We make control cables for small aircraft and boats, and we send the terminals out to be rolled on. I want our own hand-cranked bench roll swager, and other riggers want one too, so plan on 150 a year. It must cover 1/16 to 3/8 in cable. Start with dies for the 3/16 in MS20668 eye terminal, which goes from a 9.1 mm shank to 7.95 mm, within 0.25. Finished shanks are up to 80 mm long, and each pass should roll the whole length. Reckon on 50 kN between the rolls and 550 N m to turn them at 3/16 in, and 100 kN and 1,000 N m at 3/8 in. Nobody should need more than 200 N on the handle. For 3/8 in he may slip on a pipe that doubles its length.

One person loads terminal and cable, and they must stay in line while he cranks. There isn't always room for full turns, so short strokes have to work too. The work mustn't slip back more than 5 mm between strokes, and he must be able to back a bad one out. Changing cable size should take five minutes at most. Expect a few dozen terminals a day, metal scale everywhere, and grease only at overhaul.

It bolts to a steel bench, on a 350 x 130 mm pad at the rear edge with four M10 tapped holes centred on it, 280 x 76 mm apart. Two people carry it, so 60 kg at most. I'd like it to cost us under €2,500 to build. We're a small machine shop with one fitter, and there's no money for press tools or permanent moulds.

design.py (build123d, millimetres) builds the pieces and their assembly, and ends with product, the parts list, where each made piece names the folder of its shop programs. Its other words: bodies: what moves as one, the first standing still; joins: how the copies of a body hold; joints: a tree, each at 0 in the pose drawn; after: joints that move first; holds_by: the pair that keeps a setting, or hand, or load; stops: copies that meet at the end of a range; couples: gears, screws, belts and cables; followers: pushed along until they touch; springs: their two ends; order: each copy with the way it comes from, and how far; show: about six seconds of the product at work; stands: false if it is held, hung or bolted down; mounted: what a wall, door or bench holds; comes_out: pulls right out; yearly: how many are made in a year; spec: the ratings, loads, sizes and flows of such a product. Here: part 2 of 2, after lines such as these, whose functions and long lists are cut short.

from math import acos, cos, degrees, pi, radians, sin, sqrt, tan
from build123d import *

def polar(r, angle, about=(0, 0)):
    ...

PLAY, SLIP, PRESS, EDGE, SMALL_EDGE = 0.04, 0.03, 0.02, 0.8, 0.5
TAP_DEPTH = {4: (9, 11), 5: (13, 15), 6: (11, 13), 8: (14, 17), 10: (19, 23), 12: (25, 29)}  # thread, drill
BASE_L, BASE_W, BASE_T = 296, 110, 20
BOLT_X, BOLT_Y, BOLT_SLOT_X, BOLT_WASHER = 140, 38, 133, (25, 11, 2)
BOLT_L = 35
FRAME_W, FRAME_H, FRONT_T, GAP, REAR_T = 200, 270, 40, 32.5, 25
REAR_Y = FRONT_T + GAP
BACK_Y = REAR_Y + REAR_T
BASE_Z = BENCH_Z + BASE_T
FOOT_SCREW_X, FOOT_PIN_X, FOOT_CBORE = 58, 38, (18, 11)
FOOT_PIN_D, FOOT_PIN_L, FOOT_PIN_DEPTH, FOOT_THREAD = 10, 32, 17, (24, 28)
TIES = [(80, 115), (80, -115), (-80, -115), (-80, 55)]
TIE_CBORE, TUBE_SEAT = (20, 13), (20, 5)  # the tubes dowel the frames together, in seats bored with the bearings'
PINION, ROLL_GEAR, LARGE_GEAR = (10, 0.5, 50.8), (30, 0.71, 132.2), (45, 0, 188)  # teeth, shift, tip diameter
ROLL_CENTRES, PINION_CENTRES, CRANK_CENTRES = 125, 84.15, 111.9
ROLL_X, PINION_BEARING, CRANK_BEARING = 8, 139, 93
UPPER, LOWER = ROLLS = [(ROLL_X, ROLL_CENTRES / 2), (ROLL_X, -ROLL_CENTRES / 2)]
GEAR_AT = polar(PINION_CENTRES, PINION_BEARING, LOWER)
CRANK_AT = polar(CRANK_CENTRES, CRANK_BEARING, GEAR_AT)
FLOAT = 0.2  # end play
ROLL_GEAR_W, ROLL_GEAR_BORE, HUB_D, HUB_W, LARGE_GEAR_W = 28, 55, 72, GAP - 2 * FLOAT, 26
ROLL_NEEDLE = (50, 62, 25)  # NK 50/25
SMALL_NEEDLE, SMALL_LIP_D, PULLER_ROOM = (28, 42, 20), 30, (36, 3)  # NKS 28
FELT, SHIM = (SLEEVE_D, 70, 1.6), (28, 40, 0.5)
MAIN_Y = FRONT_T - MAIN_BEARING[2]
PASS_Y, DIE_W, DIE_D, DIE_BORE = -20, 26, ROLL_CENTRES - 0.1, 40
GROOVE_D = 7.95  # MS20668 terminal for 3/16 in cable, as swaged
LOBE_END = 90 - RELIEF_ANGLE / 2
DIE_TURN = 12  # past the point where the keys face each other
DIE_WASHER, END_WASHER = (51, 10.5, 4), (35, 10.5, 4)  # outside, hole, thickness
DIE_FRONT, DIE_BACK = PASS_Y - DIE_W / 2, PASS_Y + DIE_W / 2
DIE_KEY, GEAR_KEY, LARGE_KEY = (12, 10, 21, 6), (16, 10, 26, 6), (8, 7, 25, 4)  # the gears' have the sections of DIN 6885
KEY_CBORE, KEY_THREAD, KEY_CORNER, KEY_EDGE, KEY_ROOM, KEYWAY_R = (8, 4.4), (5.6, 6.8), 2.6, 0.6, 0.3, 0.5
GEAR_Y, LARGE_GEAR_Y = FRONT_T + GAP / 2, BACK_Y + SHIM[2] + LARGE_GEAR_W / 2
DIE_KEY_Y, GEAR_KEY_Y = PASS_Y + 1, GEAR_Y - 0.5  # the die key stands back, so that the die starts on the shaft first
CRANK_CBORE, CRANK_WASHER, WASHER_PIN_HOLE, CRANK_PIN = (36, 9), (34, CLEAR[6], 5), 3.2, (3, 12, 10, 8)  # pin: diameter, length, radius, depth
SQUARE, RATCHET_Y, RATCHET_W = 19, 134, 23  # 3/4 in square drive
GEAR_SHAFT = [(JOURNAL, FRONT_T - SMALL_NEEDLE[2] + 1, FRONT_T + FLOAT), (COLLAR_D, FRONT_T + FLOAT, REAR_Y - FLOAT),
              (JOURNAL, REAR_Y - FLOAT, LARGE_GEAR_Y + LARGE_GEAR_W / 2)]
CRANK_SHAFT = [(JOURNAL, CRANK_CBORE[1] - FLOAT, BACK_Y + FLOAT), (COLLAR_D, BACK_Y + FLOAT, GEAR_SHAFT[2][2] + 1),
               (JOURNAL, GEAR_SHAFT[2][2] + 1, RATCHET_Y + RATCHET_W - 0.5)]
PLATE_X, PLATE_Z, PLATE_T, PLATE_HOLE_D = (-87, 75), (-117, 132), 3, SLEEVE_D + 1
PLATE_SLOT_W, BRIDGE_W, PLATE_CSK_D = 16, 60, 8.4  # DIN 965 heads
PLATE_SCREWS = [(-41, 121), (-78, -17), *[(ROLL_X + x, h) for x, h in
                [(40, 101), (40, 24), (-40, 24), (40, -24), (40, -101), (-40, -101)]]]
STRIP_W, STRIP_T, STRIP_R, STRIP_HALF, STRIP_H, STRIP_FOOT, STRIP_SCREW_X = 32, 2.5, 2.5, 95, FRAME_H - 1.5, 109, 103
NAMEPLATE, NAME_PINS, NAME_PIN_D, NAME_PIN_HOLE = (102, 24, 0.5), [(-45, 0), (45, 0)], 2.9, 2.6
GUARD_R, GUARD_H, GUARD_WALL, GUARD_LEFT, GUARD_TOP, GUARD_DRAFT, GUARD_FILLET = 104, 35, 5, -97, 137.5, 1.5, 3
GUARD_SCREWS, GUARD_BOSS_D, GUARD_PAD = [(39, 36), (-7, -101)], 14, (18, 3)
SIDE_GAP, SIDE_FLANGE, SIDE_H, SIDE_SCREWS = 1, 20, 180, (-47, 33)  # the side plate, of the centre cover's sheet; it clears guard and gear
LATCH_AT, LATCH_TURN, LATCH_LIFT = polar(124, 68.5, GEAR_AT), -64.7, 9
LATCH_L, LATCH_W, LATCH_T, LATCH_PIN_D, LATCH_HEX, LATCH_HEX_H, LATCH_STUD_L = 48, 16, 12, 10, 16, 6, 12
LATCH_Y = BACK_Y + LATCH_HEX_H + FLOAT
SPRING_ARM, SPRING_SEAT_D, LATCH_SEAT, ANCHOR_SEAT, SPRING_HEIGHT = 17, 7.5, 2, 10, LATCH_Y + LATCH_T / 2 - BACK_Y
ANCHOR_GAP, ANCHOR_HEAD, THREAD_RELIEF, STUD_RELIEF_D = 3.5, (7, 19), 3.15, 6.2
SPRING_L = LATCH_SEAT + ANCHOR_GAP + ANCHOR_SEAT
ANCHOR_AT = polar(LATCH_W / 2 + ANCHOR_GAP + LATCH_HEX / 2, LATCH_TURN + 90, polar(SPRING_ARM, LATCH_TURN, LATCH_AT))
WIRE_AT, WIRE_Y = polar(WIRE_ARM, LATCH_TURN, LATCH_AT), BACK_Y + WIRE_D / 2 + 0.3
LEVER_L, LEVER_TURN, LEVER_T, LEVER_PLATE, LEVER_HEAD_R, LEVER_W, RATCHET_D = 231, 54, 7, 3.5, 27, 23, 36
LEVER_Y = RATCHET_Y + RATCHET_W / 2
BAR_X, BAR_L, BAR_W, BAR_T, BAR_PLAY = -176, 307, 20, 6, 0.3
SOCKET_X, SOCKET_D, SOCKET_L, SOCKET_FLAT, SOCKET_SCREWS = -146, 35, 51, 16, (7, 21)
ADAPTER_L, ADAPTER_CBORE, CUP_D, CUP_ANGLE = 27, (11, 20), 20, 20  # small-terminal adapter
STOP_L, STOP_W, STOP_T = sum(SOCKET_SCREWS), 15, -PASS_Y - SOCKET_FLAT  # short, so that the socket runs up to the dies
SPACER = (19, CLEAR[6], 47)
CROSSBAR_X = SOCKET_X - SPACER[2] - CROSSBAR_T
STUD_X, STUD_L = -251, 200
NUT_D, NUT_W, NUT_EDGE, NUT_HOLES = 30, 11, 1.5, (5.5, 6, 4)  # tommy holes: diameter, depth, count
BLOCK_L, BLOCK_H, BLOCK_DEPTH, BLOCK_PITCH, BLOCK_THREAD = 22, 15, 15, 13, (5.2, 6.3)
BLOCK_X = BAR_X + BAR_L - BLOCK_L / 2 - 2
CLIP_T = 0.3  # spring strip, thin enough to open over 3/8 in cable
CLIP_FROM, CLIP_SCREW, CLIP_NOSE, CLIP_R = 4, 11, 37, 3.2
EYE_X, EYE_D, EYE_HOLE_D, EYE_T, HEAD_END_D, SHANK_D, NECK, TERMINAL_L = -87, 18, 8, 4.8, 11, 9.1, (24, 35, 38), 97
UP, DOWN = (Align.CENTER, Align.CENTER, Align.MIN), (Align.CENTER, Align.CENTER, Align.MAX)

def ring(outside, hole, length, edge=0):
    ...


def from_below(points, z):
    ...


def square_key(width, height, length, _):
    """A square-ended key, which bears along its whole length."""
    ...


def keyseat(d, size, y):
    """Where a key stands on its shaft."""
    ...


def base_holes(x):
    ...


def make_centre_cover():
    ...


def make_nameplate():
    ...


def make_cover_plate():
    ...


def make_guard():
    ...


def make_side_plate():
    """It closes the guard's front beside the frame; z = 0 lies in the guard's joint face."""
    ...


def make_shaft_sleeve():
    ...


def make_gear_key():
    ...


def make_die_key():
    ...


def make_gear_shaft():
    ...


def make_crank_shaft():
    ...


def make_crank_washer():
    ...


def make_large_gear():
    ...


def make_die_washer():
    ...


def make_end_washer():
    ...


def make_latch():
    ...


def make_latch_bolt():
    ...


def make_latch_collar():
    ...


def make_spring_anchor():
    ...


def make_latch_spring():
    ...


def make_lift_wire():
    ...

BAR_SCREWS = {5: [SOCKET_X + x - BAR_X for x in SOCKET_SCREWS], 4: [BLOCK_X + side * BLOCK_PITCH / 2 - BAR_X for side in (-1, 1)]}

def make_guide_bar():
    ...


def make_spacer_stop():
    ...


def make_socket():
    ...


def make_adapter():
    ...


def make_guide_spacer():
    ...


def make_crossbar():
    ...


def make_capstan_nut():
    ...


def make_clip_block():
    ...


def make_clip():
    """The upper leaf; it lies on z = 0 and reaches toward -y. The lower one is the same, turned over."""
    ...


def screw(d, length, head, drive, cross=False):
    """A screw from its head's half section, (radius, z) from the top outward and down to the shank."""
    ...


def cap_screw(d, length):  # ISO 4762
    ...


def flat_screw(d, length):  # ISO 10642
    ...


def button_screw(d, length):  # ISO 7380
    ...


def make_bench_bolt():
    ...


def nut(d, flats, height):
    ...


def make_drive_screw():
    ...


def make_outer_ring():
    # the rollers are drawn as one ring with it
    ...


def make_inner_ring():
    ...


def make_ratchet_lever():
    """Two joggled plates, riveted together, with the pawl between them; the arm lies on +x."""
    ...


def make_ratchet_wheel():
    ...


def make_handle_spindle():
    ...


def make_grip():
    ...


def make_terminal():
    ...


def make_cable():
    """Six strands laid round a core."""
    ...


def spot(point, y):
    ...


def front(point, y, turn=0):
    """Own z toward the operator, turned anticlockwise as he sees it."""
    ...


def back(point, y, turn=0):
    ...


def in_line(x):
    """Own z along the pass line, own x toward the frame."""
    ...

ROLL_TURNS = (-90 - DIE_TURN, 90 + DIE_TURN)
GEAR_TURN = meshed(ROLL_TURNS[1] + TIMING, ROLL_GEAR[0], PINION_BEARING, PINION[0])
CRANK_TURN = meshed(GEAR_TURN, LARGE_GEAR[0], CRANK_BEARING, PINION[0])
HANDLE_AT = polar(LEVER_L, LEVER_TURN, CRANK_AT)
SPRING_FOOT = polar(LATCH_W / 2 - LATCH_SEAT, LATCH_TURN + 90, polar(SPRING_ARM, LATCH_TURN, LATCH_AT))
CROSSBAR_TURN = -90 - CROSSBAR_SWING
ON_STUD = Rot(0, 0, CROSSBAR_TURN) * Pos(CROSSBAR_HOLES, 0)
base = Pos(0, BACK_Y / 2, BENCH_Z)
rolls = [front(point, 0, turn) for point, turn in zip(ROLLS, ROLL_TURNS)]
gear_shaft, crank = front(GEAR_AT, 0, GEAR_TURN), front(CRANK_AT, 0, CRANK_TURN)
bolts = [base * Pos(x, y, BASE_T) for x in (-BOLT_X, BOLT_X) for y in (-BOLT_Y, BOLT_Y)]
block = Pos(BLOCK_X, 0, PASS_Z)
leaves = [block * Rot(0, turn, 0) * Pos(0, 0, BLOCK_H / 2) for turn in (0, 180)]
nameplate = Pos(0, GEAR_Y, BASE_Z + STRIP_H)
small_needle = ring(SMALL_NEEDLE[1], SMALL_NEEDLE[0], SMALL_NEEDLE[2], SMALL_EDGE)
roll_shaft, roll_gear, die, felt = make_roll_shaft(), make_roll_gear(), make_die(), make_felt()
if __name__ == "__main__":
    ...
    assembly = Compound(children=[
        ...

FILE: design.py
        *[back(p, BACK_Y - TIE_CBORE[1]) * cap_screw(12, 65) for p in TIES],  # Tie screw
        *[base * p * cap_screw(10, 30) for p in from_below(base_holes(FOOT_SCREW_X), FOOT_CBORE[1])],  # Foot screw
        *[base * Pos(*p, BASE_T - FOOT_PIN_L / 2) * ring(FOOT_PIN_D + PRESS, 6, FOOT_PIN_L, 1) for p in base_holes(FOOT_PIN_X)],  # Coiled pin
        *[p * ring(*BOLT_WASHER) for p in bolts],  # Bench washer

        *[p * Pos(0, 0, BOLT_WASHER[2]) * make_bench_bolt() for p in bolts],  # Bench bolt
        Pos(0, GEAR_Y, BASE_Z) * make_centre_cover(),  # Centre cover-1
        *[Pos(x, GEAR_Y, BASE_Z + STRIP_T) * button_screw(5, 12) for x in (-STRIP_SCREW_X, STRIP_SCREW_X)],  # Cover screw
        nameplate * make_nameplate(),  # Nameplate-1
        *[nameplate * Pos(*p, NAMEPLATE[2]) * make_drive_screw() for p in NAME_PINS],  # Drive screw
        front((0, 0), 0) * make_cover_plate(),  # Cover plate-1
        *[front(p, -PLATE_T, 30) * screw(4, 10, [(PLATE_CSK_D / 2, 0), (2, 2 - PLATE_CSK_D / 2)], 4.4, True) for p in PLATE_SCREWS],  # Plate screw
        *[back(p, (MAIN_Y - FELT[2]) * i / 2) * felt for p in ROLLS for i in range(3)],  # Felt
        *[back(p, MAIN_Y) * make_outer_ring() for p in ROLLS],  # Main bearing outer
        *[back(p, MAIN_Y) * make_inner_ring() for p in ROLLS],  # Main bearing inner
        *[back(p, REAR_Y) * ring(ROLL_NEEDLE[1], ROLL_NEEDLE[0], ROLL_NEEDLE[2], SMALL_EDGE) for p in ROLLS],  # Roll needle bearing
        *[back(p, y) * small_needle for y in (FRONT_T - SMALL_NEEDLE[2], REAR_Y) for p in (GEAR_AT, CRANK_AT)],  # Small needle bearing
        *[p * roll_shaft for p in rolls],  # Roll shaft
        *[front(p, MAIN_Y) * make_shaft_sleeve() for p in ROLLS],  # Shaft sleeve
        *[p * keyseat(ROLL_GEAR_BORE, GEAR_KEY, GEAR_KEY_Y) * make_gear_key() for p in rolls],  # Gear key
        *[p * Pos(0, 0, -GEAR_Y) * roll_gear for p in rolls],  # Roll gear
        *[p * keyseat(DIE_BORE, DIE_KEY, DIE_KEY_Y) * make_die_key() for p in rolls],  # Die key
        *[p * keyseat(DIE_BORE, DIE_KEY, DIE_KEY_Y) * Pos(0, 0, DIE_KEY[1] - KEY_CBORE[1]) * cap_screw(4, 10) for p in rolls],  # Key screw
        *[p * Pos(0, 0, -PASS_Y) * die for p in rolls],  # Die
        *[front(p, DIE_FRONT) * make_die_washer() for p in ROLLS],  # Die washer
        *[front(p, DIE_FRONT - DIE_WASHER[2]) * cap_screw(10, 20) for p in ROLLS],  # Shaft screw
        gear_shaft * make_gear_shaft(),  # Gear shaft-1
        back(GEAR_AT, BACK_Y) * ring(SHIM[1], SHIM[0], SHIM[2]),  # Shim-1
        gear_shaft * keyseat(SMALL_NEEDLE[0], LARGE_KEY, LARGE_GEAR_Y) * square_key(*LARGE_KEY),  # Large gear key-1
        front(GEAR_AT, LARGE_GEAR_Y, GEAR_TURN) * make_large_gear(),  # Large gear-1
        back(GEAR_AT, GEAR_SHAFT[2][2]) * make_end_washer(),  # End washer-1
        back(GEAR_AT, GEAR_SHAFT[2][2] + END_WASHER[2]) * cap_screw(10, 20),  # Shaft screw-3
        crank * make_crank_shaft(),  # Crank shaft-1
        crank * Pos(0, 0, -CRANK_SHAFT[0][1]) * make_crank_washer(),  # Crank washer-1
        crank * Pos(CRANK_PIN[2], 0, -CRANK_PIN[3] - CRANK_SHAFT[0][1]) * Cylinder(CRANK_PIN[0] / 2, CRANK_PIN[1], align=UP),  # Washer pin-1
        front(CRANK_AT, CRANK_SHAFT[0][1] - CRANK_WASHER[2]) * flat_screw(6, 14),  # Crank screw-1
        back(LATCH_AT, BACK_Y) * make_latch_bolt(),  # Latch bolt-1
        front(LATCH_AT, LATCH_Y, LATCH_TURN) * make_latch(),  # Latch-1

        back(LATCH_AT, LATCH_Y + LATCH_T + FLOAT) * make_latch_collar(),  # Latch collar-1
        back(ANCHOR_AT, BACK_Y, LATCH_TURN) * make_spring_anchor(),  # Spring anchor-1
        back(ANCHOR_AT, BACK_Y, LATCH_TURN) * nut(8, 13, 4),  # Jam nut-1
        front(SPRING_FOOT, BACK_Y + SPRING_HEIGHT, LATCH_TURN) * Rot(-90, 0, 0) * make_latch_spring(),  # Latch spring-1
        Pos(*spot(WIRE_AT, WIRE_Y)) * make_lift_wire(),  # Lift wire-1
        front((0, 0), BACK_Y) * make_guard(),  # Guard-1
        front((0, 0), BACK_Y) * make_side_plate(),  # Side plate-1
        front((-FRAME_W / 2 - STRIP_T, SIDE_SCREWS[0]), BACK_Y - REAR_T / 2) * Rot(0, -90, 0) * button_screw(5, 12),  # Cover screw-3
        front((-FRAME_W / 2 - STRIP_T, SIDE_SCREWS[1]), BACK_Y - REAR_T / 2) * Rot(0, -90, 0) * button_screw(5, 12),  # Cover screw-4
        *[back(p, BACK_Y + GUARD_H) * flat_screw(5, 45) for p in GUARD_SCREWS],  # Guard screw
        back(LATCH_AT, BACK_Y + GUARD_H) * flat_screw(5, 16),  # Short guard screw-1
        front(CRANK_AT, LEVER_Y, CRANK_TURN) * make_ratchet_wheel(),  # Ratchet wheel-1
        front(CRANK_AT, LEVER_Y, LEVER_TURN) * make_ratchet_lever(),  # Ratchet lever-1
        back(CRANK_AT, RATCHET_Y + RATCHET_W) * make_end_washer(),  # End washer-2
        back(CRANK_AT, RATCHET_Y + RATCHET_W + END_WASHER[2]) * cap_screw(10, 20),  # Shaft screw-4
        back(HANDLE_AT, LEVER_Y + LEVER_T / 2) * make_handle_spindle(),  # Handle spindle-1
        back(HANDLE_AT, LEVER_Y + LEVER_T / 2) * make_grip(),  # Handle grip-1
        front(HANDLE_AT, LEVER_Y - LEVER_T / 2, 50) * nut(10, 16, 8.4),  # Handle nut-1

        front((BAR_X, 0), 0) * make_guide_bar(),  # Guide bar-1
        front((SOCKET_X, 0), 0) * make_spacer_stop(),  # Spacer stop-1
        in_line(SOCKET_X) * make_socket(),  # Socket-1
        *[back((BAR_X + x, 0), BAR_T) * flat_screw(5, 16) for x in BAR_SCREWS[5]],  # Socket screw
        in_line(SOCKET_X + SOCKET_L) * make_adapter(),  # Adapter-1
        in_line(SOCKET_X - SPACER[2]) * make_guide_spacer(),  # Guide spacer-1
        in_line(CROSSBAR_X) * Rot(0, 0, CROSSBAR_TURN) * make_crossbar(),  # Crossbar-1
        in_line(SOCKET_X + SOCKET_L - ADAPTER_CBORE[1]) * cap_screw(6, 90),  # Draw screw-1
        in_line(STUD_X + STUD_L) * ON_STUD * Cylinder(5, STUD_L, align=DOWN),  # Stop stud-1
        in_line(STUD_X) * ON_STUD * make_capstan_nut(),  # Knob-1
        in_line(STUD_X + NUT_W) * ON_STUD * Rot(0, 0, 30) * make_capstan_nut(),  # Lock nut-1
        block * make_clip_block(),  # Clip block-1
        *[back((BAR_X + x, 0), BAR_T) * flat_screw(4, 10) for x in BAR_SCREWS[4]],  # Block screw
        *[p * make_clip() for p in leaves],  # Clip
        *[p * Pos(side * BLOCK_PITCH / 2, -CLIP_SCREW, CLIP_T) * button_screw(4, 6) for p in leaves for side in (-1, 1)],  # Clip screw
        front((EYE_X, 0), PASS_Y) * make_terminal(),  # Terminal-1
        front((EYE_X, 0), PASS_Y) * make_cable(),  # Cable-1
    ])

RED, BLACK = "#c8361c paint", "blackened steel"
S235, S355, FREE, CASE = "mild steel S235", "structural steel S355", "free-cutting steel 11SMnPb30", "case-hardening steel 16MnCr5"
TOUGH = "alloy steel 42CrMo4"  # bought hardened and tempered


def made(name, material, finish, **more):
    return {name: {"folder": name.lower().replace(" ", "_"), "material": material, "finish": finish, **more}}


def bought(name, what, finish="steel", **more):
    return {name: {"bought": what, "finish": finish, **more}}


def thread(male, d, pitch, start, end):
    return {"male": male, "d": d, "pitch": pitch, "from": list(start), "to": list(end)}


def copies(name, *numbers):
    return [f"{name}-{n}" for n in numbers]


def one_each(*names, n=1):
    return [f"{name}-{n}" for name in names]


def put(names, way=None, travel=60):
    return {"put": [names] if isinstance(names, str) else names, **({"from": way, "travel": travel} if way else {})}


AHEAD, BEHIND, ABOVE, BELOW, LEFT, RIGHT = [0, -1, 0], [0, 1, 0], [0, 0, 1], [0, 0, -1], [-1, 0, 0], [1, 0, 0]


def radial(turn):
    return [cos(radians(turn)), 0, sin(radians(turn))]


RATIO = LARGE_GEAR[0] * ROLL_GEAR[0] / PINION[0] ** 2
FEED = radians(ROLL_CENTRES - GROOVE_D / 2) / 2  # mm of terminal for each degree of the dies
SLOT_END = BRIDGE_W / 2 + PLATE_SLOT_W / 2 - sqrt(PLATE_SLOT_W ** 2 - STOP_W ** 2) / 2
GUIDE_RANGE = [ROLL_X + SLOT_END - BLOCK_X + BLOCK_L / 2, ROLL_X - SLOT_END - SOCKET_X - STOP_L]
CUP_SEAT = (CUP_D - EYE_D / cos(radians(CUP_ANGLE))) / 2 / tan(radians(CUP_ANGLE))  # depth of the eye's centre in the cup
BITE_L = 11  # the closed dies meet the unswaged shank this far from their nip
WORK_RANGE = [SOCKET_X + SOCKET_L - CUP_SEAT - EYE_X, ROLL_X - BITE_L - EYE_X - NECK[1]]
LOADING, BITE = 95, 180 - LOBE_END - DIE_TURN  # degrees of the dies from here until the reliefs are open, and until the next lobes meet
START = ROLL_X - EYE_X - WORK_RANGE[0] - NECK[1] + 1  # the guide at the start of a pass
STUD_AT = list((in_line(STUD_X) * ON_STUD).position)
NUT_RUN = (CROSSBAR_X - STUD_X - 2 * NUT_W) / 1.5 * 360
ROLL_PARTS = ("Roll shaft", "Main bearing inner", "Shaft sleeve", "Gear key", "Roll gear", "Die key", "Key screw", "Die", "Die washer", "Shaft screw")
M8_STUD = [thread(True, 8, 1.25, (0, 0, -LATCH_STUD_L), (0, 0, -THREAD_RELIEF))]
RATCHET, HANDLE = "ratchet arm, 3/4 in square, 9 in long", "revolving handle 35 x 90, M10 stud"

product = {
    "name": "Manual bench roll swager for cable terminals",
    "yearly": 150,
    "pieces": {
        **made("Base", S235, RED), **made("Front frame", S355, RED),
        **made("Rear frame", S355, RED, threads=[thread(False, 8, 1.25, (*p, -REAR_T), (*p, TAP_DEPTH[8][0] - REAR_T)) for p in (LATCH_AT, ANCHOR_AT)]),
        **made("Spacer tube", FREE, BLACK), **made("Centre cover", "steel DC01", RED), **made("Cover plate", S235, RED),
        **made("Nameplate", "aluminium 5052-H32", "#dc5a40 paint"), **made("Felt", "felt", "grey felt"),
        **made("Side plate", "steel DC01", RED),
        **made("Guard", "aluminium A356", RED), **made("Roll shaft", CASE, "steel"), **made("Gear shaft", CASE, "steel"),
        **made("Crank shaft", CASE, "steel"), **made("Roll gear", CASE, "steel"), **made("Large gear", CASE, RED),
        **made("Die", "tool steel O1", BLACK), **made("Die washer", FREE, BLACK), **made("End washer", FREE, BLACK),
        **made("Crank washer", FREE, BLACK), **made("Latch", "steel C45", BLACK), **made("Latch collar", FREE, BLACK),
        **made("Latch bolt", TOUGH, BLACK, threads=M8_STUD),
        **made("Spring anchor", FREE, BLACK, threads=[thread(True, 8, 1.25, (0, 0, -LATCH_STUD_L), (0, 0, ANCHOR_HEAD[0] - THREAD_RELIEF))]),
        **made("Latch spring", "spring steel", "steel"), **made("Lift wire", "stainless steel 304", "stainless steel", set=True),
        **made("Guide bar", "steel C45", BLACK), **made("Spacer stop", S235, BLACK), **made("Socket", FREE, "zinc steel"),
        **made("Adapter", FREE, "zinc steel"), **made("Guide spacer", FREE, "zinc steel"), **made("Crossbar", S235, BLACK),
        **made("Knob", S235, BLACK), **made("Lock nut", S235, BLACK),
        **made("Clip block", S235, BLACK), **made("Clip", "spring steel", "bronze", flexible=True),  # its temper colour
        **made("Gear key", TOUGH, "steel"), **made("Die key", TOUGH, "steel"), **made("Shaft sleeve", FREE, BLACK),
        **bought("Tie screw", "ISO4762 M12x65", BLACK), **bought("Foot screw", "ISO4762 M10x30", BLACK),
        **bought("Shaft screw", "ISO4762 M10x20", BLACK), **bought("Key screw", "ISO4762 M4x10", BLACK),
        **bought("Crank screw", "ISO10642 M6x14", BLACK),
        # without the adapter it seats deeper, on the socket's floor
        **bought("Draw screw", "socket cap screw threaded to the head, M6 x 90", BLACK, material="steel",
                 threads=[thread(True, 6, 1, (0, 0, 0), (0, 0, -90))]),
        **bought("Guard screw", "ISO10642 M5x45", RED), **bought("Short guard screw", "ISO10642 M5x16", RED),
        **bought("Socket screw", "ISO10642 M5x16", "zinc steel"), **bought("Block screw", "ISO10642 M4x10", "zinc steel"),
        **bought("Cover screw", "ISO7380 M5x12", RED), **bought("Clip screw", "ISO7380 M4x6", "zinc steel"),
        **bought("Plate screw", "cross-recessed countersunk screw DIN 965, M4 x 10", RED, material="steel",
                 threads=[thread(True, 4, 0.7, (0, 0, -2.2), (0, 0, -10))]),
        **bought("Drive screw", "round-head drive screw No. 4 x 3/16 in", "stainless steel", material="stainless steel"),
        **bought("Bench bolt", "ISO4017 M10x35", "zinc steel"),
        **bought("Bench washer", "wide flat washer 3/8 in, 11 x 25 x 2", "zinc steel", material="steel"),
        **bought("Handle nut", "ISO4032 M10", "zinc steel"), **bought("Jam nut", "ISO4035 M8", BLACK),
        **bought("Stop stud", "ROD M10x200", BLACK), **bought("Washer pin", "ISO2338 3x12"),
        **bought("Coiled pin", "coiled spring pin ISO 8750, 10 x 32", material="spring steel"),  # drawn as a tube of its fitted size
        **bought("Shim", "shim washer DIN 988, 28 x 40 x 0.5", material="steel"),
        **bought("Large gear key", "parallel key DIN 6885 B, 8 x 7 x 25", material="steel C45"),
        **bought("Main bearing outer", "spherical roller bearing 22309 C3", material="bearing steel 100Cr6"),
        **bought("Main bearing inner", "spherical roller bearing 22309 C3", material="bearing steel 100Cr6"),
        **bought("Roll needle bearing", "needle roller bearing NK 50/25", material="bearing steel 100Cr6"),
        **bought("Small needle bearing", "needle roller bearing NKS 28", material="bearing steel 100Cr6"),
        **bought("Ratchet lever", RATCHET, RED, material=TOUGH),
        **bought("Ratchet wheel", RATCHET, BLACK, material=TOUGH),
        **bought("Handle spindle", HANDLE, "zinc steel", material="steel", threads=[thread(True, 10, 1.5, (0, 0, -2), (0, 0, -LEVER_T - 9))]),
        **bought("Handle grip", HANDLE, "black plastic", material="bakelite"),
        **bought("Terminal", "eye terminal MS20668 for 3/16 in cable", "stainless steel", material="stainless steel 304", prop=True),
        **bought("Cable", "wire rope 3/16 in", "zinc steel", material="steel", prop=True),
    },
    "bodies": {
        "frame": one_each("Base", "Front frame", "Rear frame"),
        "crank": [*one_each("Crank shaft", "Crank washer", "Washer pin", "Crank screw", "Ratchet wheel"), "End washer-2", "Shaft screw-4"],
        "lever": one_each("Ratchet lever", "Handle spindle", "Handle nut"),
        "grip": ["Handle grip-1"],
        "gear shaft": [*one_each("Gear shaft", "Large gear", "Large gear key", "Shim", "End washer"), "Shaft screw-3"],
        "upper roll": one_each(*ROLL_PARTS), "lower roll": one_each(*ROLL_PARTS, n=2),
        "latch": one_each("Latch", "Lift wire"),
        "guide": [*one_each("Guide bar", "Spacer stop", "Socket", "Adapter", "Clip block"),
                  *copies("Socket screw", 1, 2), *copies("Block screw", 1, 2), *copies("Clip", 1, 2), *copies("Clip screw", 1, 2, 3, 4)],
        "work": one_each("Terminal", "Cable"),
        "crossbar": one_each("Crossbar", "Guide spacer", "Draw screw"), "stud": one_each("Stop stud", "Knob"), "lock nut": ["Lock nut-1"],
    },
    "joins": [
        *[[f"{a}-{n}", b, "press"] for n in (1, 2) for a, b in (
            ("Main bearing outer", "Front frame-1"), ("Small needle bearing", "Front frame-1"), ("Coiled pin", "Front frame-1"),
            ("Roll needle bearing", "Rear frame-1"), ("Main bearing inner", f"Roll shaft-{n}"), ("Gear key", f"Roll shaft-{n}"))],
        *[[name, "Rear frame-1", "press"] for name in copies("Small needle bearing", 3, 4) + copies("Coiled pin", 3, 4)],
        *[[name, "Base-1", "press"] for name in copies("Coiled pin", 1, 2, 3, 4)],
        *[[name, "Centre cover-1", "press"] for name in copies("Drive screw", 1, 2)],
        ["Large gear key-1", "Gear shaft-1", "press"], ["Washer pin-1", "Crank shaft-1", "press"], ["Lift wire-1", "Latch-1", "stake"],
        ["Knob-1", "Stop stud-1", "weld"],  # a TIG seam round the stud's end
        ["Terminal-1", "Cable-1", "crimp"],
    ],
    "joints": [
        # the latch holds the crank against running back only, and the ratchet grips one way only
        {"name": "crank", "type": "hinge", "on": "frame", "moves": "crank", "at": spot(CRANK_AT, REAR_Y), "axis": AHEAD, "holds_by": ["Latch-1", "Large gear-1"]},
        {"name": "ratchet", "type": "hinge", "on": "crank", "moves": "lever", "at": spot(CRANK_AT, LEVER_Y), "axis": AHEAD, "holds_by": ["Ratchet wheel-1", "Ratchet lever-1"]},
        {"name": "grip", "type": "hinge", "on": "lever", "moves": "grip", "at": spot(HANDLE_AT, LEVER_Y), "axis": AHEAD},
        {"name": "gear shaft", "type": "hinge", "on": "frame", "moves": "gear shaft", "at": spot(GEAR_AT, REAR_Y), "axis": AHEAD},
        {"name": "lower roll", "type": "hinge", "on": "frame", "moves": "lower roll", "at": spot(LOWER, FRONT_T), "axis": AHEAD},
        {"name": "upper roll", "type": "hinge", "on": "frame", "moves": "upper roll", "at": spot(UPPER, FRONT_T), "axis": AHEAD},
        {"name": "latch", "type": "hinge", "on": "frame", "moves": "latch", "at": spot(LATCH_AT, LATCH_Y), "axis": AHEAD, "range": [0, LATCH_LIFT]},
        {"name": "guide", "type": "slide", "on": "frame", "moves": "guide", "at": spot((0, 0), BAR_T / 2), "axis": RIGHT,
         "range": GUIDE_RANGE, "after": {"crank": LOADING * RATIO}},
        # the cable slides in the clips until the eye seats in the cup
        {"name": "work", "type": "slide", "on": "guide", "moves": "work", "at": spot((BLOCK_X, 0), PASS_Y), "axis": RIGHT,
         "range": WORK_RANGE, "holds_by": ["Clip-1", "Cable-1"]},
        # swung with the draw screw eased; tightened, the screw clamps adapter, socket, spacer and crossbar in one stack
        {"name": "crossbar", "type": "hinge", "on": "guide", "moves": "crossbar", "at": spot((CROSSBAR_X, 0), PASS_Y), "axis": RIGHT,
         "after": {"guide": -55}, "holds_by": ["Guide spacer-1", "Socket-1"]},
        {"name": "stud", "type": "screw", "on": "crossbar", "moves": "stud", "at": STUD_AT, "axis": LEFT, "pitch": 1.5,
         "range": [-NUT_RUN, STUD_L / 1.5 * 360], "comes_out": True},
        # run up against the crossbar, the lock nut jams the stud's setting
        {"name": "lock nut", "type": "screw", "on": "stud", "moves": "lock nut", "at": STUD_AT, "axis": RIGHT, "pitch": 1.5, "range": [0, NUT_RUN]},
    ],
    "stops": [
        {"joint": "guide", "at": GUIDE_RANGE[0], "between": ["Clip block-1", "Cover plate-1"]},
        {"joint": "guide", "at": GUIDE_RANGE[1], "between": ["Spacer stop-1", "Cover plate-1"]},
        {"joint": "work", "at": WORK_RANGE[0], "between": ["Terminal-1", "Adapter-1"]},
        {"joint": "work", "at": WORK_RANGE[1], "between": ["Terminal-1", "Die-1"]},
        {"joint": "latch", "at": LATCH_LIFT, "between": ["Latch-1", "Spring anchor-1"]},
        {"joint": "lock nut", "at": NUT_RUN, "between": ["Lock nut-1", "Crossbar-1"]},
    ],
    "couples": [
        {"follows": "gear shaft", "drive": "crank", "ratio": -PINION[0] / LARGE_GEAR[0], "between": ["Large gear-1", "Crank shaft-1"]},
        {"follows": "lower roll", "drive": "gear shaft", "ratio": -PINION[0] / ROLL_GEAR[0], "between": ["Roll gear-2", "Gear shaft-1"]},
        {"follows": "upper roll", "drive": "lower roll", "ratio": -1, "between": ["Roll gear-1", "Roll gear-2"]},
    ],
    "followers": [{"joint": "latch", "between": ["Latch-1", "Large gear-1"], "toward": -1}],
    "springs": [{"copy": "Latch spring-1", "from": ["latch", spot(SPRING_FOOT, BACK_Y + SPRING_HEIGHT)],
                 "to": ["frame", spot(polar(SPRING_L, LATCH_TURN + 90, SPRING_FOOT), BACK_Y + SPRING_HEIGHT)]}],
    "order": [
        put("Front frame-1"), put(copies("Coiled pin", 1, 2), BELOW),  # pressed while the bare frame stands on its top edge
        *[put(one_each("Main bearing outer", "Main bearing inner", n=n), BEHIND) for n in (1, 2)],
        put(copies("Small needle bearing", 1, 2), BEHIND),
        put(copies("Roll shaft", 1, 2), BEHIND, 90),
        *[put(f"Gear key-{n}", radial(turn), 12) for n, turn in zip((1, 2), ROLL_TURNS)],
        put("Roll gear-1", BEHIND), put("Roll gear-2", BEHIND), put("Gear shaft-1", BEHIND, 80),
        put(copies("Spacer tube", 1, 2, 3, 4), BEHIND),
        {"group": "rear", "steps": [put("Rear frame-1"), put(copies("Coiled pin", 3, 4), BELOW),
                                    put(copies("Roll needle bearing", 1, 2) + copies("Small needle bearing", 3, 4), AHEAD)]},
        put("@rear", BEHIND), put(copies("Tie screw", 1, 2, 3, 4), BEHIND, 90),
        put("Base-1", BELOW), put(copies("Foot screw", 1, 2, 3, 4), BELOW),  # the screws draw the base onto the pins
        {"group": "cover", "steps": [put("Centre cover-1"), put("Nameplate-1", ABOVE), put(copies("Drive screw", 1, 2), ABOVE)]},
        put("@cover", ABOVE, FRAME_H + 10), put(copies("Cover screw", 1, 2), ABOVE, 20),
        {"group": "crank shaft", "steps": [put("Crank shaft-1"), put("Washer pin-1", AHEAD)]},
        put("@crank shaft", BEHIND, 130), put("Crank washer-1", AHEAD), put("Crank screw-1", AHEAD),
        put("Shim-1", BEHIND), put("Large gear key-1", radial(GEAR_TURN), 12), put("Large gear-1", BEHIND, 70),
        put("End washer-1", BEHIND), put("Shaft screw-3", BEHIND), put("Latch bolt-1", BEHIND),
        {"group": "anchor", "steps": [put("Spring anchor-1"), put("Jam nut-1", AHEAD)]},
        put("@anchor", BEHIND), put("Latch spring-1", radial(LATCH_TURN - 90), SPRING_L),
        {"group": "latch", "steps": [put("Latch-1"), put("Lift wire-1", AHEAD)]},
        put("@latch", BEHIND), put("Latch collar-1", BEHIND),
        put("Guard-1", BEHIND, 70), put([*copies("Guard screw", 1, 2), "Short guard screw-1"], BEHIND),
        put("Side plate-1", LEFT), put(copies("Cover screw", 3, 4), LEFT, 20),
        put(one_each("Ratchet wheel", "Ratchet lever"), BEHIND), put("End washer-2", BEHIND), put("Shaft screw-4", BEHIND),
        put(one_each("Handle spindle", "Handle grip"), BEHIND), put("Handle nut-1", AHEAD),
        put(copies("Shaft sleeve", 1, 2), AHEAD), *[put(copies("Felt", n, n + 3), AHEAD) for n in (3, 2, 1)],
        put("Cover plate-1", AHEAD), put(copies("Plate screw", *range(1, 9)), AHEAD),
        *[put(f"{name}-{n}", radial(turn), 20) for name in ("Die key", "Key screw") for n, turn in zip((1, 2), ROLL_TURNS)],
        put("Die-2", AHEAD), put("Die-1", AHEAD), put(copies("Die washer", 1, 2), AHEAD), put(copies("Shaft screw", 1, 2), AHEAD),
        put("Terminal-1", LEFT, 90),  # in use, terminal and cable go in together from the front, with the reliefs open
        {"group": "guide", "steps": [
            put("Guide bar-1"), put("Spacer stop-1", AHEAD), put("Socket-1", AHEAD), put(copies("Socket screw", 1, 2), BEHIND),
            put("Adapter-1", RIGHT), put("Draw screw-1", RIGHT, 120), put("Guide spacer-1", LEFT, 70), put("Crossbar-1", LEFT)]},
        put("@guide", LEFT, 240), put("Clip block-1", AHEAD), put(copies("Block screw", 1, 2), BEHIND, 20),
        put("Clip-1", RIGHT), put("Clip-2", RIGHT), put(copies("Clip screw", 1, 2), ABOVE), put(copies("Clip screw", 3, 4), BELOW),
        {"group": "stud", "steps": [put("Stop stud-1"), put("Knob-1", LEFT, 20), put("Lock nut-1", RIGHT, STUD_L)]},
        put("@stud", LEFT, 170),
        put(copies("Bench washer", 1, 2, 3, 4), ABOVE, 10), put(copies("Bench bolt", 1, 2, 3, 4), ABOVE, BOLT_L + 2),
        put("Cable-1", RIGHT, 200),
    ],

    "show": [
        {"move": {"crank": -WORK_RANGE[0] / FEED * RATIO, "work": WORK_RANGE[0]}, "seconds": 0.4, "steady": True},
        {"move": {"crank": LOADING * RATIO}, "seconds": 1.8, "steady": True},
        {"move": {"guide": START}, "seconds": 0.7},
        {"move": {"crank": BITE * RATIO}, "seconds": 0.6, "steady": True},
        {"move": {"crank": (BITE + START / FEED) * RATIO, "guide": 0}, "seconds": 2.2, "steady": True},
        {"move": {"guide": -40}, "seconds": 0.5},
    ],
    "spec": {
        "work": [{"drive": "crank", "by": "arm", "out": "lower roll", "travel": 360 / RATIO, "newtons": 550e3}],  # N mm, both dies
        # the largest terminal, 3/8 in, rolled with a pipe that doubles the lever
        "loads": [{"joint": "crank", "newton_metres": 80},
                  {"on": "Die-1", "newtons": 100e3, "way": ABOVE}, {"on": "Die-2", "newtons": 100e3, "way": BELOW}],
    },
    "stands": False,
    "mounted": ["Base-1", *copies("Bench bolt", 1, 2, 3, 4)],  # at the bench's rear edge, where the handle swings clear
}
